**Background**

Small children and older people living alone both take to something soft that talks back. We want a plush companion in the shape of a cat's head, with no body or limbs. It listens, answers through the home's Wi-Fi, and responds to being stroked with sound and something felt in the hand. It sells as a middle-priced product, 30,000 a year.

**Goals**

- It feels soft everywhere but at the eyes and nose. The ears bend by hand and spring back.
- The eyes blink and look about. Each visible eye is at least 27 mm across.
- It runs for 3 hours awake, without a cable.
- Asleep or off, it charges fully within 3 hours.
- It stands on a table and rights itself from a tilt of 15 degrees.
- One control switches it on and off and interrupts speech.

**Constraints**

- Size: at most 150 mm wide, 130 mm deep and 125 mm high, to suit the carton.
- Mass: at most 300 g.
- Supply: USB-C, 5 V, at most 5 W. Plugs with a body of up to 12.35 x 6.5 mm must go fully home.
- Toy safety: the nose and each eye bear a pull of 90 N, and each eye a push of 110 N, without coming off or breaking.
- The battery can be replaced with a screwdriver and without cutting, but a child can't reach it.
- It is used and charged indoors at 10 to 30 °C, and wiped clean. It need not be waterproof.

The maker is a toy firm with its own sewing and assembly rooms. Its suppliers offer plastic and rubber moulding, machining, sheet-metal work, printing, wood and foam cutting, textiles, and circuit boards with assembly.

**Design reasoning**

## What a hand does to it

The hard cases are a child's fingers on an eye or the nose (90 N out of either, 110 N into an eye), a tilt on the table, and three hours of talk. At a mean draw of about 1.2 W, three hours need 3.6 Wh. A 3.7 V, 1,000 mAh pouch holds 3.7 Wh and measures 50 x 34 x 6 mm.

## Eyes that look and blink

| Option | Result |
|---|---|
| Printed iris under a thick lens | Cheapest, but can't blink |
| Driven eyeballs | Pan, tilt and lids need at least three drives, noisy beside a microphone |
| Round screens under clear domes | Any gaze or blink, no moving parts; chosen |

The rim must hide the edge of the picture. A 1.28 inch screen shows 32.4 mm, so a 31.2 mm opening lies 0.6 mm inside it. A 1.09 inch screen with the same overlap would leave 26.5 mm, under the 27 mm asked.

The eyes sit 56 mm apart and turn 24° outward and 5° up. On the round face, a 35 mm rim facing straight ahead would be 14 mm out of line with that slope from edge to edge (35 x sin 24°).

One carrier holds both screens, so a single moulding sets both angles. It presses each screen on a foam ring, from 3 to 2 mm, which keeps lint out.

## A hard core in a soft head

Loose modules in stuffing would let the screens wander behind their domes. A moulded core fixes them. It is 102 mm wide, 80 mm high and 86 mm deep before the eye turrets and port pad are added. From fur face to core there are 15 mm at the cheeks, 9 mm at the crown and 6 mm underneath.

The core could split into top and bottom, but eye windows and port would then lie across the mould's pull and need slides. It splits into front and rear at mid-depth instead. The port pad draws straight, and each slanting eye window is formed half by the mould's core and half by its cavity.

For the cover I weigh three closures:

- **Sewn shut round the core:** the cell could only be reached by cutting.
- **Removable for washing:** the rims would have to unclip and yet hold 90 N.
- **Fixed at the eyes, with a concealed zip round the back:** chosen. The zip's mouth is 360 mm round and the core 296 mm.

The lining is sewn to the cover at eyes, port and zip, so the head's 11 g of loose fibre stays bagged when the zip opens. The ears are fur round 0.5 g of fibre each: the cloth is the hinge and the filling the spring.

## Holding eyes and nose

**Eyes.** Each rim's skirt is solvent-welded into the shell's window. Its bead squeezes fur and backing from 3 to 2.6 mm. The dome has three lugs, trapped between the bead and three ledges in the window.

- Push: each lug overlaps its 4.5 mm ledge by 1 mm, so 110 N / (3 x 4.5 x 1.0) gives about 8 MPa. The lugs also bend where they join the dome, over a neck about 0.9 mm thick. That stress is still to be worked out; if it is too high, the dome's edge must be thicker.
- Pull: the weld has about 150 mm² (84 mm of skirt x 1.8 mm), so 90 N gives 0.6 MPa. The weak place is the bead, where it bridges the gaps for the lugs. Standing 1.3 mm above the fur, it would reach the stress allowed for a lasting load at 72 N. It stands 1.8 mm high instead, which takes its section from 2.84 to 3.79 mm² and the load to at least 72 x 3.79 / 2.84 = 96 N; in bending it gains more.

**Nose.** A tapered post passes through fur and backing and is solvent-welded into the hub of a 12 mm ABS washer. Post and hole are round, so the washer is also glued to the backing, or the nose could be twisted askew. A nylon washer with six fingers, snapped over a barb, would reach the stress allowed for a lasting load at 49 N, and thicker fingers would be hard to press on and foul the shell.

- Weld: about 60 mm² (12.6 mm round x 4.8 mm), so 90 N gives 1.5 MPa.
- Post: 4.4 mm thick where it enters the washer, so 90 / 15 = 6 MPa.
- Washer: 2.2 mm thick beside the hub. If the cloth bears on it evenly, each millimetre round the hub takes 4.7 Nmm, and 6 x 4.7 / 2.2² gives about 6 MPa.

A 1 mm non-woven backing runs round both eyes and across behind the nose, because knitted fur alone would stretch away from rim and washer.

## Port and button through the fur

Port, button and lamp stand side by side on a pad at the back. A silicone collar, sewn to fur and lining, stretches over the pad. The plug's recess is 13 x 7 mm and 0.8 mm deep, and the socket's mouth lies flush with its floor, so the largest plug goes home.

The button cap moves 0.5 mm freely and 0.3 mm with the switch. It is then flush with the pad, so a hard press goes mostly into the shell. The board's edge stays 0.4 mm clear.

## Cell, sound and touch

The cell lies flat under the main board, about 22 mm above the table. That lowers the centre of mass by only 2 mm against a place at the core's middle (21 g x 24 mm / 230 g), but it leaves the room above free for board and leads. Tray and board form one unit that slides in along ribs.

The 28 mm speaker fires through slots in the rear shell. The microphone sits low in the face in a silicone boot. A copper foil under the crown senses stroking, and a 10 mm coin motor answers with a purr.

All leads end in plugs on the main board. Those from the front half get about 40 mm of slack, so they can be plugged in with the shells apart. The cell's plug is of a larger series than the rest; among the others, sockets with equal ways have equal pin-outs. Speaker and motor use only the outer ways of theirs, so a narrower plug can't reach both.

## Pieces and how they are made

At 30,000 a year, moulds and cutting dies are worth their cost.

| Pieces | Material | Process and what it asks |
|---|---|---|
| Fur panels, ears, linings | Fabric | Cut to outline, shaped over a pad or a copy of the core |
| Zip facings, care label | Fabric | Die-cut flat |
| Face backing | Felt (non-woven) | Cut, shaped over a pad |
| Eye bindings | Felt (non-woven) | Die-cut open rings |
| Shells, carrier, tray, strap, rims, cap, nose and its washer | ABS | Injection moulded; walls along the pull, mostly with 0.6° draft or more |
| Eye domes | Acrylic | Injection moulded, gated at a lug, under the rim |
| Port collar, microphone boot | Silicone | Compression moulded |
| Gaskets, cell pad | Foam | Die-cut |
| Touch foil | Copper | Blanked and curved |
| Main board | FR4 | Four layers, parts on top; the Wi-Fi antenna stands at the left edge, with no steel screw beside it |

Screens, cell, speaker, microphone, motor, switch, connectors, zip, thread, fibre and 13 thread-forming screws are bought.

## Closing it, and opening it again

1. Sew the cover, put glue on the nose's washer where it meets the backing, weld it to the nose, then fill and line the cover.
2. Build the tray: pad, cell, strap, board.
3. Fit foil, microphone, gaskets and screen carrier into the front shell.
4. Fit speaker, motor, button cap and tray into the rear shell. Plug in the leads, the cell last, then close with four screws from behind. The lower two also clamp the tray.
5. Put glue on the eye seats and push the core face first through the zip.
6. Wipe the screens, then fit domes and rims from outside.

To change the cell, unzip and peel the back forward. Four shell screws, three board screws and two strap screws then free it. The board has to come off first; I accept that for the low, flat cell.

## Check against the brief

| Target | Verdict |
|---|---|
| 150 x 130 x 125 mm | Met: 132 x 115 x 111 mm |
| 300 g | Met on estimate, 230 g: mouldings and screws 85, cloth and filling 65, eyes 32, cell with pad and lead 22, electronics 26 |
| Eye 27 mm, blink and gaze | Met: 31.2 mm, about 30 mm across the ledge nearest the nose; blink and gaze are drawn on the screens |
| 3 h awake | To be tested: 3.7 Wh / 1.2 W = 3.1 h, with no reserve for an ageing cell. Before release the mean draw must fall, or cell and pocket must grow |
| Charge in 3 h | Not shown: 1.0 Ah / 0.48 A = 2.1 h, which leaves 0.9 h for the slow end of the charge. That has to be timed on the cell; if it takes longer, the charger's current must rise and its heat be reckoned again |
| 5 V, 5 W | Not shown: awake, 0.48 A converter + 0.40 A amplifier + 0.12 A charge = 1.0 A, with nothing left for the microphone's 10 mA supply or for tolerances. The charge while awake must be set lower |
| Largest plug | Met: 13 x 7 mm recess for a body of 12.35 x 6.5 mm |
| 15° tilt | To be tested on the soft base. With the mass 46 mm up, the shift is 46 x tan 15° = 12 mm, against about 19 mm to the front edge of the base (25 mm, less 32 g x 40 mm / 230 g for the eyes at the front) |
| Nose, 90 N pull | To be tested: 1.5 MPa in the weld, about 6 MPa in post and washer. A child could choke on a loose nose |
| Eye, 90 N pull | To be tested: the rim's bead is estimated to reach the stress allowed for a lasting load at 96 N or more |
| Eye, 110 N push | To be tested; about 8 MPa on the ledges, but the bending of the dome's lugs is still to be worked out |
| 10 to 30 °C | Met on estimate: awake on the cable, the core takes 1.45 W and may warm by 19 K, so above about 26 °C the thermistor can pause the charge at 45 °C, while the toy runs on from the cable. Asleep, the charger loses at most 0.48 A x (5 - 3.4 V) = 0.8 W, which gives about 10 K, or 40 °C in a room at 30 °C, and the charge goes on |
| Softness, ears, stroking | To be tested; the foil senses through about 12 mm. Softness is missed at the back: the port pad is hard and, though it lies about 6 mm below the fur's face, a finger reaches it, as it does the zip's pull. Both need a soft flap, or the buyer must agree to them, which is still to be asked |
| Wi-Fi | To be tested, with the antenna inside the closed head |
| One control | Met for on and off: one button, pressed to start and held 3 s to stop. The short press that interrupts speech isn't in the model yet and must be added to the processor's program |
| Battery access | Met: nine screws, behind zip and shell |
| Wiped clean | To be tested with a damp cloth on the chosen fur: the cover stays on and can't be machine-washed |
| Middle price | Not costed; parts, moulds and sewing have to be priced before the moulds are ordered |

The pull on nose and eyes is the main risk. Both get a sample test before the moulds are released. Both also hang on solvent welds, and a dry weld can't be seen, so a few heads from each batch are pulled as well.

design.py (build123d, millimetres) builds the pieces and their assembly, and ends with product, the parts list, where each made piece names the folder of its shop programs. Its other words: bodies: what moves as one, the first standing still; joins: how the copies of a body hold; joints: a tree, each at 0 in the pose drawn; stops: copies that meet at the end of a range; followers: pushed along until they touch; cables: drawn only; order: each copy with the way it comes from, and how far; show: about six seconds of the product at work; in_place: wound, tied or threaded where it sits; yearly: how many are made in a year; spec: the ratings, loads, sizes and flows of such a product; drives: what moves each axis. Part 1 of 2:

FILE: design.py
"""Plush talking cat head: a moulded core with two round screens for eyes, in a padded faux-fur cover."""
import math
from functools import cache

from build123d import *


# ---- Cover. Outlines are in per cent of a row; a row is (half width, half depth, station).
FUR = 2  # knit backing with its pile laid flat; single hairs are left off
# Panels are shaped over pads and butt at their seams, with no darts or seam allowances
HEAD_PLAN = [(0, 96), (38, 89), (71, 68), (93, 36), (100, 0), (95, -33), (83, -57.2), (68, -70.4), (43, -85.8), (18, -97), (0, -100)]  # rear half
HEAD_ROWS = [(32, 25, 0), (43, 35, 2), (54, 45, 9), (61, 52, 19), (65, 55, 29), (66, 55.5, 40), (65, 54.5, 52), (60, 52, 63), (51, 46, 73), (40, 37, 82), (27, 25, 90), (14, 13, 94), (3, 3, 95)]
SEAM_Y = -14  # the head seam, between the face and the rear panels
CROWN_Z = 60  # lower edge of the grey crown panel
ZIP_Z, ZIP_TAPE, ZIP_THICK, ZIP_PULL_X = 16, 10, 1, 38  # concealed zip round the back, from head seam to head seam: a mouth of 360 for a core 296 round
LABEL, LABEL_AT = (16, 10, 0.5), (-14, 10)
BLAZE_EDGE = [(16, 96), (13.5, 92), (11, 87.5), (10, 83.5), (11.5, 78.5), (14.5, 72), (17, 66)]
CHEEK_EDGE = [(50, 38.5), (56, 35.5), (61, 34), (70, 33)]
MOUTH_TOP, MOUTH_CURVE, THREAD = 42.5, [(0, 36.7), (2.3, 34.8), (4.7, 34.1), (6.4, 34.5), (7.2, 35.5)], 0.9
LINING, SOUND_WINDOW = 0.4, 22  # the lining is sewn to the cover at eyes, port and zip, and so bags the filling
FLEECE = 1  # the rear half's lining is heavier, so that screw wells and slots aren't felt
BACKING, BACKING_R, BRIDGE_H = 1, 24, 18  # non-woven behind both eyes and the nose
COLLAR_WALL, COLLAR_FLANGE, COLLAR_THICK, COLLAR_GRIP = 1.4, 4, 1, 0.2  # soft collar of the port opening

# ---- Ears
EAR_CENTRE, EAR_THINS = (35, -4, 77), (0.005, 0.01)
EAR_OUTLINE = [(-12, -19), (5, -24), (18, -18), (25.5, -7), (27, 8), (25, 20), (20.5, 30), (12, 34), (3, 32), (-6, 28), (-15, 22), (-20, 15), (-22, 0)]
EAR_ROWS = [(10, -16), (45, -14), (75, -10.5), (93, -5.5), (100, 0), (94, 5.5), (80, 8.5), (60, 8), (35, 6.5), (10, 6)]  # (per cent, forward)
INSERT_OUTLINE = [(52, 60), (55.5, 70), (55, 79), (52.5, 88), (49.5, 96), (44, 101.5), (37, 102.5), (30, 99), (23.5, 92.5), (22, 84), (36, 68)]
EAR_ROOT_AT, EAR_ROOT_SLOPE, EAR_BEND, EAR_STROKE = (38, 80), 35, 45, 25

# ---- Eyes. Levels run along the eye's axis, outward from the cloth round the rim.
EYE_AT, EYE_SPLAY, EYE_TILT = (28, -45.7, 46), 24, 5
FLAT_R, FLAT_FADES_R = 19, 33  # the cloth is drawn flat round each rim
RIM_D, CLEAR_D, BEAD_H, SKIRT_D = 35, 31.2, 1.8, 33.3  # the bead's height carries a pull across the lug gaps
CLAMP = -0.4  # underside of the rim's bead: it squeezes cloth and backing from 3 to 2.6
LUG_ANGLES, LUG_W, LUG_GAP, LUG_DEEP, LEDGE_W = (60, 180, 300), 6, 7, 1.7, 4.5  # the dome's lugs, their gaps in the rim's skirt and their ledges in the shell
DOME_RISE, DOME_BACK, DOME_EDGE = 4.6, -1.1, 0.9
BINDING_D, BINDING_FROM, BINDING_TO = 39.4, 124, 344
SEAT = -FUR - BACKING  # face of the core's eye socket
SOCKET_FACE_R, SOCKET_R, SOCKET_DROP, SOCKET_SHOULDER, SOCKET_LONG = 20.5, 25, 1, -7, 24
GASKET, GASKET_GAP = (39.8, 33.6, 3), 2
GLASS_D, GLASS_THICK, GLASS_TAB = 35.6, 2, (12, 20.3)  # 1.28 inch panel on its tape
MODULE_D, MODULE_THICK, MODULE_TAB, MODULE_SOCKET_V = 37.5, 1.2, (14, 21.6), -6

# ---- Nose
NOSE_AT = (0, -55.7, 46)
NOSE_OUTLINE = [(0, 100), (60, 88), (97, 42), (86, -15), (46, -68), (0, -100)]
NOSE_ROWS = [(3.2, 2.6, 0), (4.6, 3.8, 1.4), (4, 3.3, 2.9), (2.4, 2, 4), (0.5, 0.4, 4.4)]
POST_D, POST_ROOT_D, POST_L, POST_GRIP = 3.6, 4.8, 7.9, 2.7  # the grip squeezes fur and backing
WASHER_D, WASHER_THICK, WASHER_EDGE, WASHER_DISH, WASHER_H = 12, 2.2, 0.9, 1, 4.8  # dished to the curve of the face
HUB_WALL, WELD_GAP = 0.8, 0.02
NOSE_WELL_R, NOSE_WELL_Y, NOSE_WELL_WALL = 2.9, -46.2, 1.6  # room for post and washer between the eye sockets

# ---- Core, with all that it holds
WALL, RIB, ROOT_R, DRAFT, PLAY = 2.2, 1.4, 0.6, 0.6, 0.1
CORE_Z = 46
CORE_OUTLINE = [(0, 100), (35, 93), (65, 72), (88, 38), (100, -10), (95, -50), (78, -80), (45, -97), (0, -100)]
CORE_ROWS = [(25, 19, -40), (36, 27, -35.5), (44, 34, -27), (49.5, 38.5, -14), (51, 40, 0), (49.5, 38.5, 14), (44, 34, 27), (35, 26, 38), (22, 16, 44), (9, 7, 46)]
LIP = 0.5  # the shells overlap by this much on each side of y = 0
JOINT_Y = LIP + 2 * PLAY  # where the screw bosses meet
SCREW_D, PILOT_D, CLEAR_HOLE, BOSS_D, WELL_D, TUBE_D, PILOT_DEEP, WELL_NOTCH_Y = 2, 1.6, 2.3, 4.5, 4.8, 8, 8, 15
SHELL_SCREWS = [(s * x, z) for x, z in ((24, 74), (34.5, 17.5)) for s in (-1, 1)]
CARRIER_SCREWS = [(s * 12.5, z) for z in (19, 69) for s in (-1, 1)]
CARRIER_Y, CARRIER_WALL, POCKET_R, POCKET_H, GUIDE_H = -26.5, 1.6, 19.1, 2.4, 2.5
MIC_Z, MIC_Y, MIC_D, MIC_H, BOOT_D, BOOT_LIP, MIC_PORT = 29, -38, 6, 2.7, 8.4, 1, 3.5
BOOT_BORE = 0.95 * MIC_D  # the boot is stretched over the capsule
FOIL, FOIL_R, FOIL_AT, FOIL_TILT = (36, 14, 0.2), 45, (0, -5, 83), 9
SPEAKER_Z, SPEAKER_Y, SPEAKER_D, SPEAKER_H = 56, 33, 28, 5
SPEAKER_GASKET, SPEAKER_GAP = (SPEAKER_D, 21.8, 1.5), 1
GRILLE, GRILLE_PITCH, GRILLE_SLOT = (11, 18, 21, 18, 11), 3.8, 1.6
MOTOR_AT, MOTOR_Y, MOTOR_D, MOTOR_H = (-22, 48), 36.5, 10, 3
CELL, CELL_POCKET, CELL_Y, CELL_PAD, CELL_PAD_GAP = (50, 34, 6), (53, 36), -1, (44, 28, 2), 1.4
TRAY_WALL, DECK_Z, DECK_REAR, WING_X, WING_HALF, RAIL_X, LUG_HALF, FLOOR_RIB_X = 1.8, 24.8, 31, 39, 14, 36, 2, 21
FORK_W, FORK_BELOW = 6.6, 2.6  # the lower shell screws clamp the tray by two forks
DECK_LEDGE, POCKET_MOUTH_R = 1.2, 1.5  # the ledge takes the fillet under the deck; the round of the pocket's mouth ends short of the board's post
CELL_FLOOR = DECK_Z - CELL[2] - CELL_PAD_GAP
STRAP_W, STRAP_SCREWS = 14, [(0, CELL_Y + s * 22) for s in (-1, 1)]
BOARD_Z, BOARD_THICK = 29, 1.6
BOARD_TOP = BOARD_Z + BOARD_THICK
BOARD_SCREWS = [(-16, 26.5), (18, 26.5), (30.5, -6)]
BOARD_REST = (-31, -12)
ANTENNA_X = -40  # the radio's antenna stands out from this edge, 16 from the cell
BOARD_CORNER, BOARD_HOLE = 0.6, 2.2
USB, USB_MOUTH_Y = (8.94, 3.26, 7.3), 46.2  # USB Type-C receptacle shell
PORT_Z, PORT_PLAY = BOARD_TOP + USB[1] / 2, 0.4
PAD, PAD_Y, PAD_WALL, PAD_DRAFT = (36, 17, 4), 47, 2, 1.5
PLUG_RECESS, PLUG_RECESS_DEEP = (13, 7, 1), 0.8  # takes the largest USB Type-C overmould, 12.35 x 6.5
BUTTON_X, BUTTON_D, BUTTON_STROKE, PLUNGER_TIP_Y, LAMP_X = 11, 6, 0.3, 43.2, -9.5
BUTTON_PLAY = 0.5  # free travel before the cap meets the switch
BUTTON_TRAVEL = BUTTON_PLAY + BUTTON_STROKE  # the cap then lies on the closed switch, flush with the pad
BUTTON_SPARE = 0.4  # the board's edge stays so far clear of the pressed cap's flange
BUTTON_EDGE_Y = PLUNGER_TIP_Y - BUTTON_STROKE - BUTTON_SPARE
BOARD_OUTLINE = [(ANTENNA_X, -15), (-14, -15), (-12, -13), (34, -13), (34, 19), (22, 31), (15, 31), (15, BUTTON_EDGE_Y), (6, BUTTON_EDGE_Y), (6, 44.8), (-14, 44.8), (-14, 31), (-22, 31), (ANTENNA_X, 13)]
SWITCH_BODY, PLUNGER = (4.7, 1.65, 3.5), (2.6, 0.9, 1)  # side-push tactile switch, and what stands out of it
SWITCH_Z = BOARD_TOP + SWITCH_BODY[1] / 2
PLUG_CAP, PLUG_GRIP = 1.6, 0.04  # a plug stands so far out of its socket, and is so much longer than its mouth
# Lead sockets on the main board: (ways, pitch, x, y). 1 mm pitch is JST SH, 2 mm JST PH.
# Sockets with the same number of ways have the same pin-out. Motor and speaker take the outer ways of a three and a four, so that a narrower plug can't reach both.
SOCKETS = {"left eye": (8, 1, -7, -6.5), "right eye": (8, 1, 7, -6.5), "microphone": (2, 1, 21.5, -6.5), "speaker": (4, 1, 27, 16), "motor": (3, 1, -6.5, 21.5), "touch": (2, 1, -14, 21.5), "cell": (3, 2, 28, 3)}

SCREEN = SEAT - WALL - GASKET_GAP
MODULE_BACK = SCREEN - GLASS_THICK - MODULE_THICK
UP = (Align.CENTER, Align.CENTER, Align.MIN)
DOWN = (Align.CENTER, Align.CENTER, Align.MAX)
FAR = 80  # beyond every piece


# ---------------------------------------------------------------- bodies and planes
def both_sides(half):
    return half + [(-a, b) for a, b in half[-2:0:-1]]


def cushion(outline, rows, place, inset=0, steps=24, spokes=36, thins=(0, 0), drawn=Vector):
    """A smooth closed body: the outline scaled to each row and lofted, drawn in by inset square to its surface.
    thins: the share of its thickness that it loses a millimetre, across and upward. drawn: where a point of its surface is pulled to."""
    around = Edge.make_spline([Vector(*p) for p in outline], periodic=True)
    along = Edge.make_spline([Vector(*r) for r in rows])
    plan = [around @ (k / spokes) for k in range(spokes)]
    net = [[Vector(p.X * r.X / 100, p.Y * r.Y / 100, r.Z) for p in plan] for r in (along @ (k / steps) for k in range(steps + 1))]
    net = [[drawn(p.X, p.Y, p.Z * (1 - thins[0] * p.X - thins[1] * p.Y)) for p in ring] for ring in net]
    hand = math.copysign(1, plan[0].cross(plan[1]).Z)

    def normal(i, j):
        if i in (0, steps):
            return Vector(0, 0, 1 if i else -1)
        return (net[i][(j + 1) % spokes] - net[i][j - 1]).cross(net[i + 1][j] - net[i - 1][j]).normalized() * hand

    rings = [[place.from_local_coords(p - normal(i, j) * inset) for j, p in enumerate(ring)] for i, ring in enumerate(net)]
    return Solid.make_loft([Wire([Edge.make_spline(ring, periodic=True, parameters=list(range(spokes + 1)))]) for ring in rings])


def across(y, x=0, z=0):
    """The plane at depth y, drawn in x and z; it faces the front."""
    return Plane((x, y, z), x_dir=(1, 0, 0), z_dir=(0, -1, 0))


def room(x=(-FAR, FAR), y=(-FAR, FAR), z=(-FAR, 2 * FAR)):
    return Solid.make_box(x[1] - x[0], y[1] - y[0], z[1] - z[0], Plane((x[0], y[0], z[0])))


def edges_at(part, axis, level):
    """The edges that lie flat at that level."""
    return part.edges().filter_by(Plane((0, 0, 0), z_dir=axis.direction)).filter_by_position(axis, level - PLAY, level + PLAY)


def drawn_flat(x, y, z):
    """The rims pull the face flat onto the eye sockets."""
    point = Vector(x, y, z)
    for side in (-1, 1):
        u, v, level = eye(side).to_local_coords(Vector(x, y, z))
        share = min(max((FLAT_FADES_R - math.hypot(u, v)) / (FLAT_FADES_R - FLAT_R), 0), 1) * (y < SEAM_Y)
        point -= eye(side).z_dir * level * share * share * (3 - 2 * share)
    return point


@cache
def head(inset=0):
    return cushion(both_sides(HEAD_PLAN), HEAD_ROWS, Plane.XY, inset, drawn=drawn_flat)


@cache
def ear(inset=0):
    x, y, z = EAR_CENTRE
    return cushion(EAR_OUTLINE, [(s, s, d) for s, d in EAR_ROWS], across(y, x, z), inset, steps=28, thins=EAR_THINS)


@cache
def core(inset=0):
    return cushion(both_sides(CORE_OUTLINE), CORE_ROWS, across(0, 0, CORE_Z), inset)


def eye(side, level=0):
    """The plane square to an eye's axis; side is -1 on the left and 1 on the right."""
    splay, tilt = math.radians(EYE_SPLAY), math.radians(EYE_TILT)
    axis = (side * math.sin(splay) * math.cos(tilt), -math.cos(splay) * math.cos(tilt), math.sin(tilt))
    return Plane((side * EYE_AT[0], *EYE_AT[1:]), x_dir=(math.cos(splay), side * math.sin(splay), 0), z_dir=axis).offset(level)


def lug_plane(side):
    """The eye's plane, turned so that one of the dome's lugs lies toward the nose."""
    return Plane(eye(side).location * Rot(Z=90 - 90 * side))


def eye_window(side, radius, level=-FUR / 2, drop=0):
    """A circle about the eye's axis, carried straight through from the front."""
    circle = Face(eye(side, level) * (Pos(0, -drop) * Wire.make_circle(radius)))
    return Solid.extrude(Pos(0, -30) * circle, (0, 30 + FAR, 0))


@cache
def eye_socket(side, inset=0):
    """The turret of the core that stands forward to an eye: flat face, cone and drafted barrel."""
    slant = inset * math.tan(math.radians(22.5))
    face = eye(side, SEAT - inset) * Wire.make_circle(SOCKET_FACE_R - slant)
    shoulder = eye(side, SOCKET_SHOULDER - slant)
    rings = [shoulder * (Pos(0, -SOCKET_DROP) * Wire.make_circle(SOCKET_R - inset + grow)) for grow in (0, 0.6)]
    return Solid.make_loft([face, rings[0], Pos(0, SOCKET_LONG) * rings[1]], ruled=True)


@cache
def core_with_sockets(inset=0):
    return core(inset).fuse(eye_socket(-1, inset), eye_socket(1, inset))


def port_pad(inset=0, out=0):
    with BuildPart() as pad:
        with BuildSketch(across(PAD_Y - inset + out, 0, PORT_Z)):
            shrink = inset + out * math.tan(math.radians(PAD_DRAFT))
            RectangleRounded(PAD[0] - 2 * shrink, PAD[1] - 2 * shrink, PAD[2] - shrink)
        extrude(amount=18 + out, taper=-PAD_DRAFT)
    return pad.part


def port_window(margin):
    """The pad's outline, so much larger all round, carried straight out through the back."""
    with BuildPart() as window:
        with BuildSketch(across(0, 0, PORT_Z)):
            RectangleRounded(PAD[0] + 2 * margin, PAD[1] + 2 * margin, PAD[2] + margin)
        extrude(amount=-FAR)
    return window.part


def bore(diameter, z, side=-1):
    """A round window in the middle, straight out through the front (-1) or the back (1)."""
    return Solid.make_cylinder(diameter / 2, FAR, Plane((0, 0, z), z_dir=(0, side, 0)))


def on_fur(x, z, side=-1):
    """The plane that touches the fur at x and z, in front (-1) or behind (1)."""
    point, normal = max(head().find_intersection_points(Axis((x, 0, z), (0, 1, 0))), key=lambda hit: side * hit[0].Y)
    return Plane(point, x_dir=Vector(0, 0, 1).cross(normal), z_dir=normal)


def mirrored(piece):
    with BuildPart() as part:
        add(piece.mirror(Plane.YZ))
    return part.part


# ---------------------------------------------------------------- cover
@cache
def fur():
    return head() - head(FUR)


@cache
def brow_field():
    """All that is grey on the right of the face, carried through from the front."""
    def on_eye(radius, angle):
        p = eye(1, -FUR / 2).from_local_coords((radius * math.cos(math.radians(angle)), radius * math.sin(math.radians(angle))))
        return p.X, p.Z

    top, low = on_eye(BINDING_D / 2 - 4, BINDING_FROM), on_eye(BINDING_D / 2 - 4, BINDING_TO)
    with BuildPart() as field:
        with BuildSketch(across(0)):
            with BuildLine():
                Spline(*BLAZE_EDGE, on_eye(BINDING_D / 2, BINDING_FROM), top)
                Line(top, low)
                Spline(low, on_eye(BINDING_D / 2, BINDING_TO), *CHEEK_EDGE)
                Polyline(CHEEK_EDGE[-1], (CHEEK_EDGE[-1][0], BLAZE_EDGE[0][1]), BLAZE_EDGE[0])
            make_face()
        extrude(amount=FAR)
    return field.part


def make_face_panel():
    with BuildPart() as panel:
        add(fur())
        add(room(y=(-FAR, SEAM_Y)), mode=Mode.INTERSECT)
        add([eye_window(side, BINDING_D / 2 + PLAY) for side in (-1, 1)], mode=Mode.SUBTRACT)
        add([brow_field(), brow_field().mirror(Plane.YZ)], mode=Mode.SUBTRACT)
        add(bore(POST_ROOT_D, NOSE_AT[2]), mode=Mode.SUBTRACT)
    return panel.part


def bridge():
    return room(x=(-EYE_AT[0], EYE_AT[0]), y=(-FAR, SEAM_Y), z=(NOSE_AT[2] - BRIDGE_H / 2, NOSE_AT[2] + BRIDGE_H / 2))


def make_face_backing():
    """Two closed rings and a bridge that neither stretch nor fray. They are fused and stitched to the fur, glued to the eye sockets
    and trapped under the rims; the nose's washer bears on the bridge."""
    level = SEAT + BACKING / 2
    with BuildPart() as backing:
        add(head(FUR))
        add(head(FUR + BACKING), mode=Mode.SUBTRACT)
        add(room(y=(-FAR, SEAM_Y)), mode=Mode.INTERSECT)
        add(bridge().fuse(*[eye_window(side, BACKING_R, level) for side in (-1, 1)]), mode=Mode.INTERSECT)
        add([eye_window(side, SKIRT_D / 2 + PLAY, level) for side in (-1, 1)], mode=Mode.SUBTRACT)
        add(bore(POST_ROOT_D, NOSE_AT[2]), mode=Mode.SUBTRACT)
    return backing.part


@cache
def make_right_brow_patch():
    with BuildPart() as patch:
        add(fur())
        add(room(y=(-FAR, SEAM_Y)), mode=Mode.INTERSECT)
        add(brow_field(), mode=Mode.INTERSECT)
        add(eye_window(1, SKIRT_D / 2 + PLAY), mode=Mode.SUBTRACT)
    return patch.part


def make_left_brow_patch():
    return mirrored(make_right_brow_patch())


def make_crown_panel():
    with BuildPart() as panel:
        add(fur())
        add(room(y=(SEAM_Y, FAR), z=(CROWN_Z, 2 * FAR)), mode=Mode.INTERSECT)
    return panel.part


def make_back_panel():
    with BuildPart() as panel:
        add(fur())
        add(room(y=(SEAM_Y, FAR), z=(ZIP_Z, CROWN_Z)), mode=Mode.INTERSECT)
        add(port_window(COLLAR_WALL), mode=Mode.SUBTRACT)  # opening for port and button
    return panel.part


def make_port_collar():
    """Its flange is stitched over the fur's cut edge and its foot to the lining; its sleeve is stretched over the core's pad."""
    with BuildPart() as collar:
        add(port_window(COLLAR_WALL + COLLAR_FLANGE))
        add(head(), mode=Mode.SUBTRACT)
        add(port_window(COLLAR_WALL))
        add(head(-COLLAR_THICK), mode=Mode.INTERSECT)
        add(core(-FLEECE), mode=Mode.SUBTRACT)
        add(port_pad(COLLAR_GRIP, 10), mode=Mode.SUBTRACT)
    return collar.part


def make_base_panel():
    with BuildPart() as panel:
        add(fur())
        add(room(y=(SEAM_Y, FAR), z=(-FAR, ZIP_Z)), mode=Mode.INTERSECT)
    return panel.part


def make_zip():
    with BuildPart() as zipper:
        add(head(FUR))
        add(head(FUR + ZIP_THICK), mode=Mode.SUBTRACT)
        add(room(y=(SEAM_Y, FAR), z=(ZIP_Z - ZIP_TAPE / 2, ZIP_Z + ZIP_TAPE / 2)), mode=Mode.INTERSECT)
        seam = on_fur(ZIP_PULL_X, ZIP_Z, 1)
        with BuildSketch(seam.offset(-FUR - ZIP_THICK / 2)):  # neck of the slider, in the seam
            Rectangle(3, 0.8)
        extrude(amount=FUR + ZIP_THICK)
        with BuildSketch(seam.offset(PLAY)):  # pull
            with Locations((0, -3.5)):
                SlotOverall(11, 4, rotation=90)
            with Locations((0, -6.5)):
                Circle(1, mode=Mode.SUBTRACT)
        extrude(amount=1)
    return zipper.part


def make_care_label():
    with BuildPart() as label:
        with BuildSketch():
            RectangleRounded(*LABEL[:2], 1)
        extrude(amount=LABEL[2])
    return label.part


def make_mouth():
    def stitch(x, z):
        return on_fur(x, z).offset(THREAD / 6).origin

    fork = stitch(*MOUTH_CURVE[0])
    paths = [Edge.make_line(fork, stitch(0, MOUTH_TOP))] + [Edge.make_spline([stitch(side * x, z) for x, z in MOUTH_CURVE]) for side in (-1, 1)]
    with BuildPart() as mouth:
        with Locations(fork):
            Sphere(0.7 * THREAD)
        for path in paths:
            run = path.trim(0.45 * THREAD / path.length, 1)
            with BuildSketch(Plane(run @ 0, z_dir=run % 0)):
                Circle(THREAD / 2)
            sweep(path=run, is_frenet=True)
    return mouth.part


def make_eye_binding():
    with BuildPart() as binding:
        with BuildSketch(Plane.XZ):
            with Locations((SKIRT_D / 2, 0)):
                Rectangle((BINDING_D - SKIRT_D) / 2, FUR, align=Align.MIN)
        revolve(axis=Axis.Z, revolution_arc=BINDING_TO - BINDING_FROM)
    return binding.part


def layer(outside, inside, within, *windows):
    """What lies between two bodies, within a room and less its windows."""
    with BuildPart() as between:
        add(outside)
        add(within, mode=Mode.INTERSECT)
        for hollow in (inside, *windows):
            add(hollow, mode=Mode.SUBTRACT)
    return between.part


def make_front_lining():
    hems = [Solid.make_cylinder(BACKING_R, FUR, eye(side, SEAT)) for side in (-1, 1)]  # it ends on the backing, round the sockets' faces
    return layer(core_with_sockets(-LINING), core_with_sockets(), room(y=(-FAR, SEAM_Y)), *hems, bore(2 * (NOSE_WELL_R + NOSE_WELL_WALL), NOSE_AT[2]))


def make_rear_lining():
    return layer(core(-FLEECE), core(), room(y=(SEAM_Y, FAR), z=(ZIP_Z, 2 * FAR)), port_window(LINING))


def make_base_lining():
    return layer(core(-FLEECE), core(), room(y=(SEAM_Y, FAR), z=(-FAR, ZIP_Z)))


def make_zip_facing():
    """A crescent of knit from the lining's edge out to the zip's tape, one on each side: the zip opens onto the core, not onto the filling."""
    tape, lining = (Pos(0, 0, -ZIP_Z) * section(body, Plane.XY.offset(ZIP_Z)) for body in (head(FUR + ZIP_THICK), core(-FLEECE)))
    with BuildPart() as facing:
        with BuildSketch():
            add(tape)
            add(lining, mode=Mode.SUBTRACT)
            with Locations((0, SEAM_Y)):
                Rectangle(2 * FAR, FAR, align=(Align.CENTER, Align.MAX), mode=Mode.SUBTRACT)
        extrude(amount=LINING)
    return facing.part


def zip_band():
    return room(z=(ZIP_Z - ZIP_TAPE / 2, ZIP_Z + ZIP_TAPE / 2)) - head(FUR + ZIP_THICK)


# The fillings are loose polyester fibre, blown in to a weight and kept thin before microphone and speaker; each is drawn as the room that it fills
def make_front_filling():
    eyes = [eye_window(side, BACKING_R, SEAT + BACKING / 2) for side in (-1, 1)]
    return layer(head(FUR), core_with_sockets(-LINING), room(y=(-FAR, SEAM_Y)), *eyes, bridge() - head(FUR + BACKING), bore(WASHER_D + 4, NOSE_AT[2]), bore(MIC_D, MIC_Z))


def make_rear_filling():
    return layer(head(FUR), core(-FLEECE), room(y=(SEAM_Y, FAR), z=(ZIP_Z + LINING, 2 * FAR)), zip_band(), port_window(COLLAR_WALL), bore(SOUND_WINDOW, SPEAKER_Z, 1))


def make_base_filling():
    return layer(head(FUR), core(-FLEECE), room(y=(SEAM_Y, FAR), z=(-FAR, ZIP_Z - LINING)), zip_band())


# ---------------------------------------------------------------- ears
def ear_skin(side):
    with BuildPart() as skin:
        add(ear())
        add(ear(FUR), mode=Mode.SUBTRACT)
        add(room(y=sorted((EAR_CENTRE[1], side * FAR))), mode=Mode.INTERSECT)
        add(head(), mode=Mode.SUBTRACT)
    return skin.part


def ear_face(mode):
    with BuildPart() as panel:
        add(ear_skin(-1))
        with BuildSketch(across(0)):
            with BuildLine():
                Spline(*INSERT_OUTLINE, periodic=True)
            make_face()
        extrude(amount=FAR, mode=mode)
    return panel.part


@cache
def make_right_ear_front():
    return ear_face(Mode.SUBTRACT)


@cache
def make_right_ear_insert():
    return ear_face(Mode.INTERSECT)


@cache
def make_right_ear_back():
    return ear_skin(1)


@cache
def make_right_ear_filling():
    head_section = (head() & room(y=(-FAR, 0))).faces().filter_by(Plane.XZ)[0]
    with BuildPart() as filling:
        add(ear(FUR))
        extrude(head_section, amount=FAR / 2, both=True, mode=Mode.SUBTRACT)
    return filling.part


def make_left_ear_front():
    return mirrored(make_right_ear_front())


def make_left_ear_insert():
    return mirrored(make_right_ear_insert())


def make_left_ear_back():
    return mirrored(make_right_ear_back())


def make_left_ear_filling():
    return mirrored(make_right_ear_filling())


# ---------------------------------------------------------------- nose and eyes
def make_nose():
    with BuildPart() as nose:
        add(cushion(both_sides(NOSE_OUTLINE), NOSE_ROWS, Plane.XY, steps=10, spokes=24))
        with BuildSketch(Plane.XZ):  # tapered post
            Polygon((0, 1), (POST_ROOT_D / 2, 1), (POST_ROOT_D / 2, 0), (POST_D / 2, -POST_L), (0, -POST_L), align=None)
        revolve(axis=Axis.Z)
    return nose.part


def make_nose_washer():
    lean, shoulder, neck_z = (POST_ROOT_D - POST_D) / 2 / POST_L, 0.3 * WASHER_D, WASHER_THICK + 0.5
    top, neck, end = (POST_ROOT_D / 2 - lean * (POST_GRIP + deep) + WELD_GAP for deep in (0, neck_z, WASHER_H))
    with BuildPart() as washer:  # z = 0 bears on the cloth; the hub's bore has the post's taper, so that a push closes the weld
        with BuildSketch(Plane.XZ):
            Polygon((top, 0), (end, -WASHER_H), (end + HUB_WALL, -WASHER_H), (neck + HUB_WALL, -neck_z), (shoulder, -WASHER_THICK),
                    (WASHER_D / 2, -WASHER_EDGE - WASHER_DISH), (WASHER_D / 2, -WASHER_DISH), (shoulder, 0), align=None)
        revolve(axis=Axis.Z)
    return washer.part


def make_eye_rim():
    inner, skirt, outer, end = CLEAR_D / 2, SKIRT_D / 2, RIM_D / 2, SEAT - WALL + PLAY
    lean = (CLAMP - end) * math.tan(math.radians(DRAFT))
    with BuildPart() as rim:
        with BuildSketch(Plane.XZ):  # bead, and a skirt with a lead-in that is solvent-welded into the shell's window
            with BuildLine():
                ThreePointArc((outer, DOME_EDGE), ((inner + outer) / 2, BEAD_H), (inner, DOME_EDGE))
                Polyline((inner, DOME_EDGE), (inner, CLAMP), (inner + lean, end), (skirt - lean - 0.3, end), (skirt - lean, end + 0.3), (skirt, CLAMP), (outer, CLAMP), (outer, DOME_EDGE))
            make_face()
        revolve(axis=Axis.Z)
        with BuildSketch(Plane.XY.offset(CLAMP)):  # gaps for the dome's lugs and the shell's ledges
            with PolarLocations(inner, len(LUG_ANGLES), LUG_ANGLES[0]):
                Rectangle(LUG_GAP, LUG_GAP)
        extrude(amount=2 * end, taper=-DRAFT, mode=Mode.SUBTRACT)
    return rim.part


def make_eye_dome():
    r, reach = CLEAR_D / 2 - PLAY, SKIRT_D / 2 - PLAY / 2
    with BuildPart() as dome:
        with BuildSketch(Plane.XZ):
            with BuildLine():
                TangentArc((0, DOME_RISE), (r, DOME_EDGE), tangent=(1, 0))
                Polyline((r, DOME_EDGE), (r, DOME_BACK), (0, DOME_BACK), (0, DOME_RISE))
            make_face()
        revolve(axis=Axis.Z)
        with BuildSketch(Plane.XY.offset(CLAMP)):  # lugs, trapped between the rim's bead and the shell's ledges; they set the squeeze on the cloth
            with PolarLocations(reach, len(LUG_ANGLES), LUG_ANGLES[0]):
                Rectangle(LUG_W, LUG_W)
            Circle(reach, mode=Mode.INTERSECT)
            Circle(reach - LUG_DEEP, mode=Mode.SUBTRACT)
        extrude(amount=SEAT - CLAMP)
    return dome.part


def ring(outside, inside, thick):
    with BuildPart() as part:
        with BuildSketch():
            Circle(outside / 2)
            Circle(inside / 2, mode=Mode.SUBTRACT)
        extrude(amount=thick)
    return part.part


def make_screen_gasket():
    return ring(*GASKET)


def tabbed_disc(diameter, tab, thick):
    with BuildPart() as part:
        with BuildSketch():
            Circle(diameter / 2)
            Rectangle(*tab, align=(Align.CENTER, Align.MAX))
        extrude(amount=thick)
    return part.part


def make_screen():
    return tabbed_disc(GLASS_D, GLASS_TAB, GLASS_THICK)


def make_screen_board():
    return tabbed_disc(MODULE_D, MODULE_TAB, MODULE_THICK)


def pocket_circle(radius, level):
    """A circle round the right screen's board, moved straight back or forward to that level: the pocket's walls lie along the mould's pull."""
    middle = MODULE_BACK + MODULE_THICK / 2
    return Pos(0, (level - middle) / eye(1).z_dir.Y) * (eye(1, middle) * Wire.make_circle(radius))


def make_display_carrier():
    back, slide, deep, grow = CARRIER_Y + CARRIER_WALL, (0, 1, 0), MODULE_BACK - 24, 0.45
    with BuildPart() as cup:
        add(Solid.make_loft([pocket_circle(POCKET_R + CARRIER_WALL, MODULE_BACK + POCKET_H), pocket_circle(POCKET_R + CARRIER_WALL + grow, deep)], ruled=True))
        add(Solid.make_loft([pocket_circle(POCKET_R, MODULE_BACK + 2 * POCKET_H), pocket_circle(POCKET_R, MODULE_BACK)], ruled=True), mode=Mode.SUBTRACT)
        with BuildSketch(eye(1, MODULE_BACK)):  # key for the module's tab
            with Locations((MODULE_THICK / 2 * math.tan(math.radians(EYE_SPLAY)), 0)):
                Rectangle(MODULE_TAB[0] + 0.8, 2 * POCKET_R, align=(Align.CENTER, Align.MAX))
        extrude(amount=-2 * POCKET_H, dir=slide, mode=Mode.SUBTRACT)
        add(room(y=(-FAR, back)), mode=Mode.INTERSECT)
    with BuildPart() as hollow:
        add(Solid.make_loft([pocket_circle(POCKET_R, MODULE_BACK - CARRIER_WALL), pocket_circle(POCKET_R + grow, deep)], ruled=True))
        fillet(hollow.faces().filter_by(GeomType.PLANE).sort_by(Axis.Y)[0].edges(), CARRIER_WALL / 2)  # under the pocket's floor
        with BuildSketch(eye(1, MODULE_BACK + PLAY)):  # window for the socket and the parts on the module's back
            RectangleRounded(24, 24, 5)
        extrude(amount=2 * CARRIER_WALL, dir=slide)
    with BuildPart() as carrier:
        with BuildSketch(across(back)):
            (x, low), high = CARRIER_SCREWS[1], CARRIER_SCREWS[2][1]
            with Locations((0, (low + high) / 2)):
                RectangleRounded(2 * x + 8, high - low + 8, 4)
            with Locations(*CARRIER_SCREWS):
                Circle(CLEAR_HOLE / 2, mode=Mode.SUBTRACT)
            with Locations((0, low)):  # way for the microphone's lead and the tray's tongue
                SlotOverall(32, 16, rotation=90, mode=Mode.SUBTRACT)
        extrude(amount=CARRIER_WALL)
        add([cup.part, cup.part.mirror(Plane.YZ)])
        fillet([e for e in carrier.edges(Select.NEW) if e.center().Y < back - PLAY], CARRIER_WALL / 2)  # where the cups meet the plate
        with Locations(*[across(CARRIER_Y, x, z) for x, z in CARRIER_SCREWS[2:]]):  # two guides find the shell's bosses before the gaskets touch
            guide = BOSS_D / 2 + PLAY
            Cone(guide + 1.3, guide + 1.2, GUIDE_H, align=UP)
            Cone(guide, guide + 0.03, GUIDE_H, align=UP, mode=Mode.SUBTRACT)
            with Locations((0, 0, GUIDE_H)):
                Cone(guide, guide + 0.5, 0.6, align=DOWN, mode=Mode.SUBTRACT)
        add([hollow.part, hollow.part.mirror(Plane.YZ)], mode=Mode.SUBTRACT)
    return carrier.part


# ---------------------------------------------------------------- shells
def foil_plane():
    """Where the crest of the touch foil lies, under the crown."""
    return Plane(Pos(FOIL_AT) * Rot(X=FOIL_TILT))


def outward(x, z):
    """The turn from straight up to square with the core's wall, at a shell screw."""
    return -math.degrees(math.atan2(0.6 * x, z - CORE_Z))


def tray_ribs(side):
    """Ribs that stand from a shell's wall toward the joint: two carry the battery tray, two hold its wings down."""
    with BuildPart() as ribs:
        with BuildSketch(across(side * LUG_HALF)):
            with Locations(*[(s * (RAIL_X + PLAY + 8), DECK_Z + 2 * PLAY + RIB / 2) for s in (-1, 1)]):
                Rectangle(16, RIB)
            with Locations(*[(s * FLOOR_RIB_X, CELL_FLOOR - TRAY_WALL - 2 * PLAY - 6) for s in (-1, 1)]):
                Rectangle(RIB, 12)
        extrude(amount=-side * 42, taper=-DRAFT)
    return ribs.part


def eye_opening(side):
    """The window that takes a rim's skirt. Three ledges stand in it for the dome's lugs; their walls lie along the mould's pull."""
    with BuildPart() as opening:
        with BuildSketch(eye(side)):
            Circle((SKIRT_D + PLAY) / 2)
        extrude(amount=SEAT - WALL - PLAY)
        with BuildSketch(lug_plane(side).offset(SEAT)):
            with PolarLocations(CLEAR_D / 2 + LEDGE_W / 2, len(LUG_ANGLES), LUG_ANGLES[0]):
                Rectangle(LEDGE_W, LEDGE_W)
        extrude(amount=2 * WALL, dir=(0, 1, 0), mode=Mode.SUBTRACT)
    return opening.part


def boss_end(z):
    """Where a shell screw's boss ends: the lower ones leave room for the tray's forks."""
    return JOINT_Y - TRAY_WALL * (z < DECK_Z)


def make_front_shell():
    with BuildPart() as fittings:
        with BuildSketch(*[across(boss_end(z), x, z) for x, z in SHELL_SCREWS]):  # bosses of the shell screws
            Circle(BOSS_D / 2)
        extrude(amount=40, taper=-DRAFT)
        with BuildSketch(across(-LIP - 1)):  # ribs that tie them to the wall
            for x, z in SHELL_SCREWS:
                with Locations((x, z)):
                    Rectangle(RIB - 0.2, 10, align=(Align.CENTER, Align.MIN), rotation=outward(x, z))
        extrude(amount=30, taper=-DRAFT)
        with BuildSketch(across(CARRIER_Y)):  # bosses of the display carrier
            with Locations(*CARRIER_SCREWS):
                Circle(BOSS_D / 2)
                Circle(PILOT_D / 2, mode=Mode.SUBTRACT)
        extrude(amount=20, taper=-DRAFT)
        with Locations(*[across(CARRIER_Y, x, z) for x, z in CARRIER_SCREWS]):
            Cone(PILOT_D / 2 + 0.35, PILOT_D / 2, 0.4, align=UP, mode=Mode.SUBTRACT)
        with Locations(across(NOSE_WELL_Y + WALL, 0, NOSE_AT[2])):  # wall of the nose's well
            Cone(NOSE_WELL_R + NOSE_WELL_WALL, NOSE_WELL_R + NOSE_WELL_WALL + 0.1, 6, align=UP)
        with Locations(across(MIC_Y, 0, MIC_Z)):  # microphone socket
            with Locations((0, 0, -MIC_H - BOOT_LIP)):
                Cone(BOOT_D / 2 + 1.1, BOOT_D / 2 + 1.4, 16, align=UP)
            Cone(BOOT_D / 2 - PLAY / 2, BOOT_D / 2 - PLAY, 4, align=DOWN, mode=Mode.SUBTRACT)
            Cone(MIC_D / 2, MIC_D / 2 - 0.3, 16, align=UP, mode=Mode.SUBTRACT)
        with BuildSketch(Plane(foil_plane().location * Rot(X=90)).offset(-1)):  # land for the touch foil
            Rectangle(FOIL[0] + 1, 12)
            with Locations((0, -FOIL_R)):
                Circle(FOIL_R, mode=Mode.SUBTRACT)
        extrude(amount=36)
        add(tray_ribs(-1))
        add(core_with_sockets(0.7 * WALL), mode=Mode.INTERSECT)
    with BuildPart() as shell:
        add([core(), eye_socket(-1), eye_socket(1)])
        add([core(WALL), eye_socket(-1, WALL), eye_socket(1, WALL)], mode=Mode.SUBTRACT)
        add(room(y=(-FAR, LIP)), mode=Mode.INTERSECT)
        add(room(y=(-LIP, FAR)) - core(WALL / 2 + PLAY), mode=Mode.SUBTRACT)  # locating lip
        add(fittings.part)
        add([eye_opening(-1), eye_opening(1)], mode=Mode.SUBTRACT)
        with Locations(across(NOSE_WELL_Y, 0, NOSE_AT[2])):
            Cone(NOSE_WELL_R, NOSE_WELL_R + 0.3, 6, align=UP, mode=Mode.SUBTRACT)
        with Locations(*[across(boss_end(z), x, z) for x, z in SHELL_SCREWS]):
            Cone(PILOT_D / 2 + 0.35, PILOT_D / 2, 0.4, align=UP, mode=Mode.SUBTRACT)
        with Locations(*[across(JOINT_Y, x, z) for x, z in SHELL_SCREWS]):
            Cone(PILOT_D / 2 + 0.05, PILOT_D / 2 - 0.05, PILOT_DEEP, align=UP, mode=Mode.SUBTRACT)
            with Locations((0, 0, PILOT_DEEP)):  # cored out from the front
                Cone(1.1, 1.5, 36, align=UP, mode=Mode.SUBTRACT)
        with Locations(across(MIC_Y, 0, MIC_Z)):
            Cylinder(MIC_PORT / 2, 16, align=UP, mode=Mode.SUBTRACT)
    return shell.part


def make_rear_shell():
    with BuildPart() as fittings:
        with BuildSketch(across(JOINT_Y)):  # tubes of the shell screws
            with Locations(*SHELL_SCREWS):
                Circle(TUBE_D / 2)
        extrude(amount=-40, taper=-DRAFT)
        with Locations(across(SPEAKER_Y, 0, SPEAKER_Z)):  # ring seat for a 28 mm driver, which is held down on its gasket while a bead of glue sets round its rim
            with Locations((0, 0, 3)):
                Cone(SPEAKER_D / 2 + 1.6, SPEAKER_D / 2 + 1.35, 14, align=DOWN)
            Cone(SPEAKER_D / 2 + 0.15, SPEAKER_D / 2 + 0.25, 4, align=UP, mode=Mode.SUBTRACT)
            Cone(SPEAKER_D / 2 - 1.8, SPEAKER_D / 2 - 1.5, 14, align=DOWN, mode=Mode.SUBTRACT)
        with Locations(across(MOTOR_Y, *MOTOR_AT)):  # pocket for the coin motor
            with Locations((0, 0, 2.4)):
                Cone(MOTOR_D / 2 + 1.5, MOTOR_D / 2 + 1.3, 8, align=DOWN)
            Cylinder(MOTOR_D / 2 + 0.15, 3, align=UP, mode=Mode.SUBTRACT)
        add(tray_ribs(1))
        add(core(0.7 * WALL), mode=Mode.INTERSECT)
    with BuildPart() as hollow:
        add(core(WALL))
        add(port_pad(PAD_WALL))
        fillet(hollow.edges(Select.NEW), PAD_WALL / 2)
        fillet(edges_at(hollow, Axis.Y, PAD_Y - PAD_WALL), PAD_WALL / 2)
    with BuildPart() as shell:
        add(core())
        add(port_pad())
        fillet(shell.edges(Select.NEW), PAD_WALL / 2)
        fillet(edges_at(shell, Axis.Y, PAD_Y), 1.5 * PAD_WALL)
        add(hollow.part, mode=Mode.SUBTRACT)
        add(room(y=(-LIP, FAR)), mode=Mode.INTERSECT)
        add(room(y=(-FAR, LIP + PLAY)) & core(WALL / 2 - PLAY), mode=Mode.SUBTRACT)  # rebate for the lip
        add(fittings.part)
        fillet([e for e in shell.edges(Select.NEW) if (e @ 0.5).Y > LUG_HALF + PLAY], ROOT_R)  # roots of tubes, seats and ribs
        with Locations(*[across(JOINT_Y + WALL, x, z) for x, z in SHELL_SCREWS]):
            Cone(WELL_D / 2 + 0.45, WELL_D / 2, 40, align=DOWN, mode=Mode.SUBTRACT)
            Cylinder(CLEAR_HOLE / 2, WALL, align=UP, mode=Mode.SUBTRACT)
        with BuildSketch(across(WELL_NOTCH_Y)):  # each well's mouth is notched on its outer side, which would run out to a feather edge
            for x, z in SHELL_SCREWS:
                with Locations((x, z)):
                    Rectangle(WELL_D + 0.8, TUBE_D, align=(Align.CENTER, Align.MIN), rotation=outward(x, z))
        extrude(amount=-20, taper=-1, mode=Mode.SUBTRACT)
        with BuildSketch(across(SPEAKER_Y, 0, SPEAKER_Z)):  # sound slots
            for k, length in enumerate(GRILLE):
                with Locations((0, (k - len(GRILLE) // 2) * GRILLE_PITCH)):
                    SlotOverall(length, GRILLE_SLOT)
        extrude(amount=-12, mode=Mode.SUBTRACT)
        with BuildSketch(across(PAD_Y, 0, PORT_Z)):
            RectangleRounded(*PLUG_RECESS)
        extrude(amount=PLUG_RECESS_DEEP, mode=Mode.SUBTRACT)
        with BuildSketch(across(PAD_Y, 0, PORT_Z)):  # port, button and lamp, in one line
            RectangleRounded(USB[0] + 2 * PORT_PLAY, USB[1] + 2 * PORT_PLAY, 1.4)
            with Locations((BUTTON_X, 0)):
                Circle(BUTTON_D / 2 + 0.15)
            with Locations((LAMP_X, -1)):
                Circle(0.9)
        extrude(amount=PAD_WALL + PLAY, mode=Mode.SUBTRACT)
    return shell.part


def make_button_cap():
    with BuildPart() as cap:  # z = 0 is the face of the flange that stops on the shell; its other face presses the switch
        Cone(BUTTON_D / 2, BUTTON_D / 2 - 0.05, PAD_WALL + BUTTON_TRAVEL, align=UP)
        fillet(cap.edges().sort_by(Axis.Z)[-1], 0.6)
        Cylinder(BUTTON_D / 2 + 1, PAD_Y - PAD_WALL - PLUNGER_TIP_Y - BUTTON_PLAY, align=DOWN)
    return cap.part


# ---------------------------------------------------------------- battery tray and main board
def make_battery_tray():
    under, outside = DECK_Z - TRAY_WALL, [size + 2 * TRAY_WALL for size in CELL_POCKET]
    with BuildPart() as tray:
        with BuildSketch(Plane.XY.offset(under)) as deck:
            front = CELL_Y - outside[1] / 2 - DECK_LEDGE
            half = [(0, DECK_REAR), (22, DECK_REAR), (WING_X, WING_HALF), (WING_X, -WING_HALF), (31, front), (STRAP_W / 2, front), (STRAP_W / 2, STRAP_SCREWS[0][1] - 3.5), (0, STRAP_SCREWS[0][1] - 3.5)]
            Polygon(*both_sides(half)[::-1], align=None)
            fillet([v for v in deck.vertices() if abs(v.X) > 1], 1.5)
        extrude(amount=TRAY_WALL)
        with BuildSketch(Plane((0, CELL_Y, CELL_FLOOR - TRAY_WALL))):  # the pocket hangs under the deck
            RectangleRounded(*outside, 1 + TRAY_WALL)
        extrude(amount=under - CELL_FLOOR + TRAY_WALL, taper=-1)
        fillet(tray.faces().filter_by(Plane.XY).sort_by(Axis.Z)[1].inner_wires()[0].edges(), TRAY_WALL / 2)
        fillet(edges_at(tray, Axis.Z, CELL_FLOOR - TRAY_WALL), 1.5 * TRAY_WALL)
        with BuildSketch(Plane.XY.offset(under)):  # bosses of the strap
            with Locations(*STRAP_SCREWS):
                Circle(BOSS_D / 2 + 0.3)
        extrude(amount=-4.5, taper=1)
        for x, z in SHELL_SCREWS[2:]:  # forks, clamped between the shells' bosses
            with BuildSketch(Plane((x, JOINT_Y - TRAY_WALL / 2, under))):
                Rectangle(FORK_W, TRAY_WALL + 2 * (under - z) * math.tan(math.radians(DRAFT)))
            extrude(amount=z - FORK_BELOW - under, taper=DRAFT)
            chamfer(tray.edges(Select.LAST).filter_by(Axis.Y).group_by(Axis.Z)[0], 1)
            with BuildSketch(across(JOINT_Y - TRAY_WALL / 2, x, z)):
                Circle(CLEAR_HOLE / 2)
                Polygon((-CLEAR_HOLE / 2, 0), (-CLEAR_HOLE / 2 - PLAY, -2 * FORK_BELOW), (CLEAR_HOLE / 2 + PLAY, -2 * FORK_BELOW), (CLEAR_HOLE / 2, 0), align=None)
            extrude(amount=TRAY_WALL, both=True, mode=Mode.SUBTRACT)
        with BuildSketch(Plane((0, CELL_Y, CELL_FLOOR))):
            RectangleRounded(*CELL_POCKET, 1)
        extrude(amount=DECK_Z - CELL_FLOOR, taper=-1, mode=Mode.SUBTRACT)
        fillet(edges_at(tray, Axis.Z, CELL_FLOOR), TRAY_WALL / 2)
        fillet(tray.faces().sort_by(Axis.Z)[-1].inner_wires()[0].edges(), POCKET_MOUTH_R)
        with BuildSketch(Plane.XY.offset(BOARD_Z)):  # posts of the board
            with Locations(*BOARD_SCREWS):
                Circle(BOSS_D / 2)
            with Locations(BOARD_REST):  # no steel screw stands beside the antenna
                Circle(TRAY_WALL / 2 + 0.3)
        extrude(amount=DECK_Z - BOARD_Z, taper=-1)
        with BuildSketch(Plane.XY.offset(DECK_Z)):
            for side in (-1, 1):
                with Locations((side * (RAIL_X - 2 * PLAY - RIB / 2), 0)):  # runners guide it between the shells' ribs
                    SlotOverall(2 * WING_HALF - 4, RIB, rotation=90)
                with Locations((side * (RAIL_X + 0.5), 0)):  # lugs are caught between the ribs' ends
                    Rectangle(3, 2 * (LUG_HALF - 2 * PLAY))
                with Locations((side * (STRAP_W / 2 + 2 * PLAY + RIB / 2), STRAP_SCREWS[1][1] + 1)):  # fences locate the strap
                    SlotOverall(5, RIB, rotation=90)
        extrude(amount=1.8)
        for places, top in ((BOARD_SCREWS, BOARD_Z), (STRAP_SCREWS, DECK_Z)):
            with Locations(*[(x, y, top) for x, y in places]):
                Cone(PILOT_D / 2 - 0.05, PILOT_D / 2 + 0.02, 5.1, align=DOWN, mode=Mode.SUBTRACT)
                Cone(PILOT_D / 2, PILOT_D / 2 + 0.3, 0.3, align=DOWN, mode=Mode.SUBTRACT)
    return tray.part

def make_battery_strap():
    span = STRAP_SCREWS[1][1] - STRAP_SCREWS[0][1]
    with BuildPart() as strap:
        with BuildSketch():
            RectangleRounded(STRAP_W, span + 7, 2)
            with GridLocations(0, span, 1, 2):
                Circle(CLEAR_HOLE / 2, mode=Mode.SUBTRACT)
        extrude(amount=TRAY_WALL)
    return strap.part


def make_cell():
    with BuildPart() as cell:
        Box(*CELL, align=UP)
        fillet(cell.edges().filter_by(Axis.X), 1.5)
    return cell.part


def make_cell_pad():
    with BuildPart() as pad:
        with BuildSketch():
            RectangleRounded(*CELL_PAD[:2], 3)
        extrude(amount=CELL_PAD[2])
    return pad.part


def make_main_board():
    with BuildPart() as board:
        with BuildSketch() as outline:
            Polygon(*BOARD_OUTLINE, align=None)
            fillet(outline.vertices(), BOARD_CORNER)
            with Locations(*BOARD_SCREWS):
                Circle(BOARD_HOLE / 2, mode=Mode.SUBTRACT)
        extrude(amount=BOARD_THICK)
    return board.part


def make_usb_socket():
    with BuildPart() as socket:  # the mouth is at z = 0
        with BuildSketch():
            RectangleRounded(*USB[:2], 1.3)
        extrude(amount=-USB[2])
        with BuildSketch():
            RectangleRounded(8.34, 2.56, 1.1)  # USB Type-C opening
        extrude(amount=-6.2, mode=Mode.SUBTRACT)
        with Locations((0, 0, -6.2)):
            Box(6.69, 0.7, 5.7, align=UP)  # tongue
    return socket.part


def make_switch_body():
    with BuildPart() as body:  # z = 0 is the tip of the released plunger
        with Locations((0, 0, -PLUNGER[2])):
            Box(*SWITCH_BODY, align=DOWN)
            Box(PLUNGER[0] + PLAY, PLUNGER[1] + PLAY, PLUNGER[2] + BUTTON_STROKE, align=DOWN, mode=Mode.SUBTRACT)
    return body.part


def make_switch_plunger():
    with BuildPart() as plunger:
        Box(*PLUNGER[:2], 2 * PLUNGER[2], align=DOWN)
    return plunger.part


def socket_size(ways, pitch):
    """Length, width and height of an upright lead socket."""
    return (ways + 2, 2.9, 4.25) if pitch == 1 else (2 * ways + 1.9, 4.5, 6)


def lead_socket(ways, pitch):
    length, width, high = socket_size(ways, pitch)
    with BuildPart() as socket:
        Box(length, width, high, align=UP)
        with BuildSketch(Plane.XY.offset(high)):
            Rectangle(length - 1.2, width - 1)
            with Locations((0, width / 2)):  # keyway
                Rectangle(1, 2)
        extrude(amount=1 - high, mode=Mode.SUBTRACT)
    return socket.part


def lead_plug(ways, pitch):
    length, width, high = socket_size(ways, pitch)
    with BuildPart() as plug:
        with BuildSketch(Plane.XY.offset(1)):
            Rectangle(length - 1.2 + PLUG_GRIP, width - 1)
            with Locations((0, width / 2 - 0.5)):  # key
                Rectangle(0.9, 0.9)
        extrude(amount=high - 1)
        with Locations((0, 0, high)):
            Box(length, width - 0.4, PLUG_CAP, align=UP)
    return plug.part


def make_eye_lead_socket():
    return lead_socket(8, 1)


def make_eye_lead_plug():
    return lead_plug(8, 1)


def make_pair_socket():
    return lead_socket(2, 1)


def make_pair_plug():
    return lead_plug(2, 1)


def make_three_way_socket():
    return lead_socket(3, 1)


def make_three_way_plug():
    return lead_plug(3, 1)


def make_four_way_socket():
    return lead_socket(4, 1)


def make_four_way_plug():
    return lead_plug(4, 1)


def make_cell_socket():
    return lead_socket(3, 2)


def make_cell_plug():
    return lead_plug(3, 2)


# ---------------------------------------------------------------- sound, touch and purr
def make_speaker():
    r = SPEAKER_D / 2
    with BuildPart() as speaker:  # the front of its rim is at z = 0
        with BuildSketch(Plane.XZ):
            Polygon((0, 0.6), (4, 1.4), (r - 2.5, 0.6), (r - 2.5, 0), (r, 0), (r, 2.2), (r - 2, 2.8), (8, 2.8), (8, SPEAKER_H), (0, SPEAKER_H), align=None)
        revolve(axis=Axis.Z)
    return speaker.part


def make_speaker_gasket():
    return ring(*SPEAKER_GASKET)


def make_microphone():
    with BuildPart() as capsule:
        Cylinder(MIC_D / 2, MIC_H, align=UP)
    return capsule.part


def make_microphone_boot():
    with BuildPart() as boot:  # z = 0 is the open end
        Cylinder(BOOT_D / 2, MIC_H + BOOT_LIP, align=UP)
        chamfer(boot.edges().sort_by(Axis.Z)[-1], 0.3)
        Cylinder(BOOT_BORE / 2, MIC_H, align=UP, mode=Mode.SUBTRACT)
        Cylinder(MIC_PORT / 2, MIC_H + BOOT_LIP, align=UP, mode=Mode.SUBTRACT)
    return boot.part


def make_touch_foil():
    length, width, thick = FOIL
    arc = math.degrees(length / (FOIL_R - thick / 2))
    with BuildPart() as foil:  # its crest is at z = 0
        with BuildSketch(Plane((0, 0, -FOIL_R), x_dir=(1, 0, 0), z_dir=(0, -1, 0))):
            with BuildLine():
                outer, inner = (CenterArc((0, 0), r, 90 - arc / 2, arc) for r in (FOIL_R, FOIL_R - thick))
                Line(outer @ 0, inner @ 0)
                Line(outer @ 1, inner @ 1)
            make_face()
        extrude(amount=width)
    return foil.part


def make_coin_motor():
    with BuildPart() as motor:
        Cylinder(MOTOR_D / 2, MOTOR_H, align=UP)
        fillet(motor.edges().sort_by(Axis.Z)[-1], 0.4)
    return motor.part


def tapping_screw(length):
    r = SCREW_D / 2
    with BuildPart() as screw:
        with BuildSketch(Plane.XZ):
            Polygon((0, -length), (0.2, -length), (r, 1.6 - length), (r, 0), (1.9, 0), (1.9, 0.96), (1.3, 1.66), (0, 1.66), align=None)
        revolve(axis=Axis.Z)
        with Locations((0, 0, 1.66)):  # cross recess
            Box(2, 0.45, 0.9, align=DOWN, mode=Mode.SUBTRACT)
            Box(0.45, 2, 0.9, align=DOWN, mode=Mode.SUBTRACT)
    return screw.part


def make_shell_screw():
    return tapping_screw(10)


def make_short_screw():
    return tapping_screw(6)


# ---------------------------------------------------------------- assembly
def rearward(y, x=0, z=0):
    """A place whose z points to the back."""
    return Pos(x, y, z) * Rot(X=-90)


def on_board(*names):
    return [Pos(*SOCKETS[name][2:], BOARD_TOP) for name in names]


def on_module(side):
    return eye(side, MODULE_BACK).location * Pos(0, MODULE_SOCKET_V) * Rot(X=180)


SIDES = (-1, 1)
PAIRS = ("microphone", "touch")

if __name__ == "__main__":
    binding, rim, dome, gasket, screen, screen_board = make_eye_binding(), make_eye_rim(), make_eye_dome(), make_screen_gasket(), make_screen(), make_screen_board()
    eye_socket_8, eye_plug, pair_socket, pair_plug, long_screw, screw = make_eye_lead_socket(), make_eye_lead_plug(), make_pair_socket(), make_pair_plug(), make_shell_screw(), make_short_screw()
    eye_leads = on_board("left eye", "right eye") + [on_module(side) for side in SIDES]
    short_screws = [Pos(x, y, DECK_Z + TRAY_WALL) for x, y in STRAP_SCREWS] + [Pos(x, y, BOARD_TOP) for x, y in BOARD_SCREWS] + [rearward(CARRIER_Y + CARRIER_WALL, x, z) for x, z in CARRIER_SCREWS]
    facing = make_zip_facing()
    nose = across(NOSE_AT[1], 0, NOSE_AT[2])
    microphone = across(MIC_Y + BOOT_LIP + MIC_H, 0, MIC_Z).location
    assembly = Compound(children=[
        make_rear_shell(),  # Rear shell-1
        make_front_shell(),  # Front shell-1
        make_face_panel(),  # Face panel-1
        make_left_brow_patch(),  # Left brow patch-1
        make_right_brow_patch(),  # Right brow patch-1
        make_crown_panel(),  # Crown panel-1
        make_back_panel(),  # Back panel-1
        make_base_panel(),  # Base panel-1
        make_zip(),  # Zip-1
        on_fur(*LABEL_AT, 1).offset(-0.2).location * make_care_label(),  # Care label-1
        make_mouth(),  # Mouth-1
        make_front_filling(),  # Front filling-1
        make_rear_filling(),  # Rear filling-1
        make_base_filling(),  # Base filling-1
        make_front_lining(),  # Front lining-1
        make_rear_lining(),  # Rear lining-1
        make_base_lining(),  # Base lining-1
        *[Pos(0, 0, z) * facing for z in (ZIP_Z, ZIP_Z - LINING)],  # Zip facing
        make_face_backing(),  # Face backing-1
        make_port_collar(),  # Port collar-1
        make_left_ear_front(),  # Left ear front-1
        make_left_ear_insert(),  # Left ear insert-1
        make_left_ear_back(),  # Left ear back-1
        make_left_ear_filling(),  # Left ear filling-1
        make_right_ear_front(),  # Right ear front-1
        make_right_ear_insert(),  # Right ear insert-1
        make_right_ear_back(),  # Right ear back-1
        make_right_ear_filling(),  # Right ear filling-1
        nose.location * make_nose(),  # Nose-1
        nose.offset(-POST_GRIP).location * make_nose_washer(),  # Nose washer-1
        *[eye(side, -FUR).location * Rot(Z=start) * binding for side, start in ((-1, 180 - BINDING_TO), (1, BINDING_FROM))],  # Eye binding
        *[lug_plane(side).location * rim for side in SIDES],  # Eye rim
        *[lug_plane(side).location * dome for side in SIDES],  # Eye dome
        *[eye(side, SCREEN).location * gasket for side in SIDES],  # Screen gasket
        *[eye(side, SCREEN - GLASS_THICK).location * screen for side in SIDES],  # Screen
        *[eye(side, MODULE_BACK).location * screen_board for side in SIDES],  # Screen board
        make_display_carrier(),  # Display carrier-1
        make_battery_tray(),  # Battery tray-1
        Pos(0, CELL_Y, CELL_FLOOR) * make_cell_pad(),  # Cell pad-1
        Pos(0, CELL_Y, CELL_FLOOR + CELL_PAD_GAP) * make_cell(),  # Cell-1
        Pos(0, CELL_Y, DECK_Z) * make_battery_strap(),  # Battery strap-1
        Pos(0, 0, BOARD_Z) * make_main_board(),  # Main board-1
        rearward(USB_MOUTH_Y, 0, PORT_Z) * make_usb_socket(),  # USB socket-1
        rearward(PLUNGER_TIP_Y, BUTTON_X, SWITCH_Z) * make_switch_body(),  # Switch body-1
        rearward(PLUNGER_TIP_Y, BUTTON_X, SWITCH_Z) * make_switch_plunger(),  # Switch plunger-1
        rearward(PAD_Y - PAD_WALL, BUTTON_X, PORT_Z) * make_button_cap(),  # Button cap-1
        *[place * eye_socket_8 for place in eye_leads],  # Eye lead socket
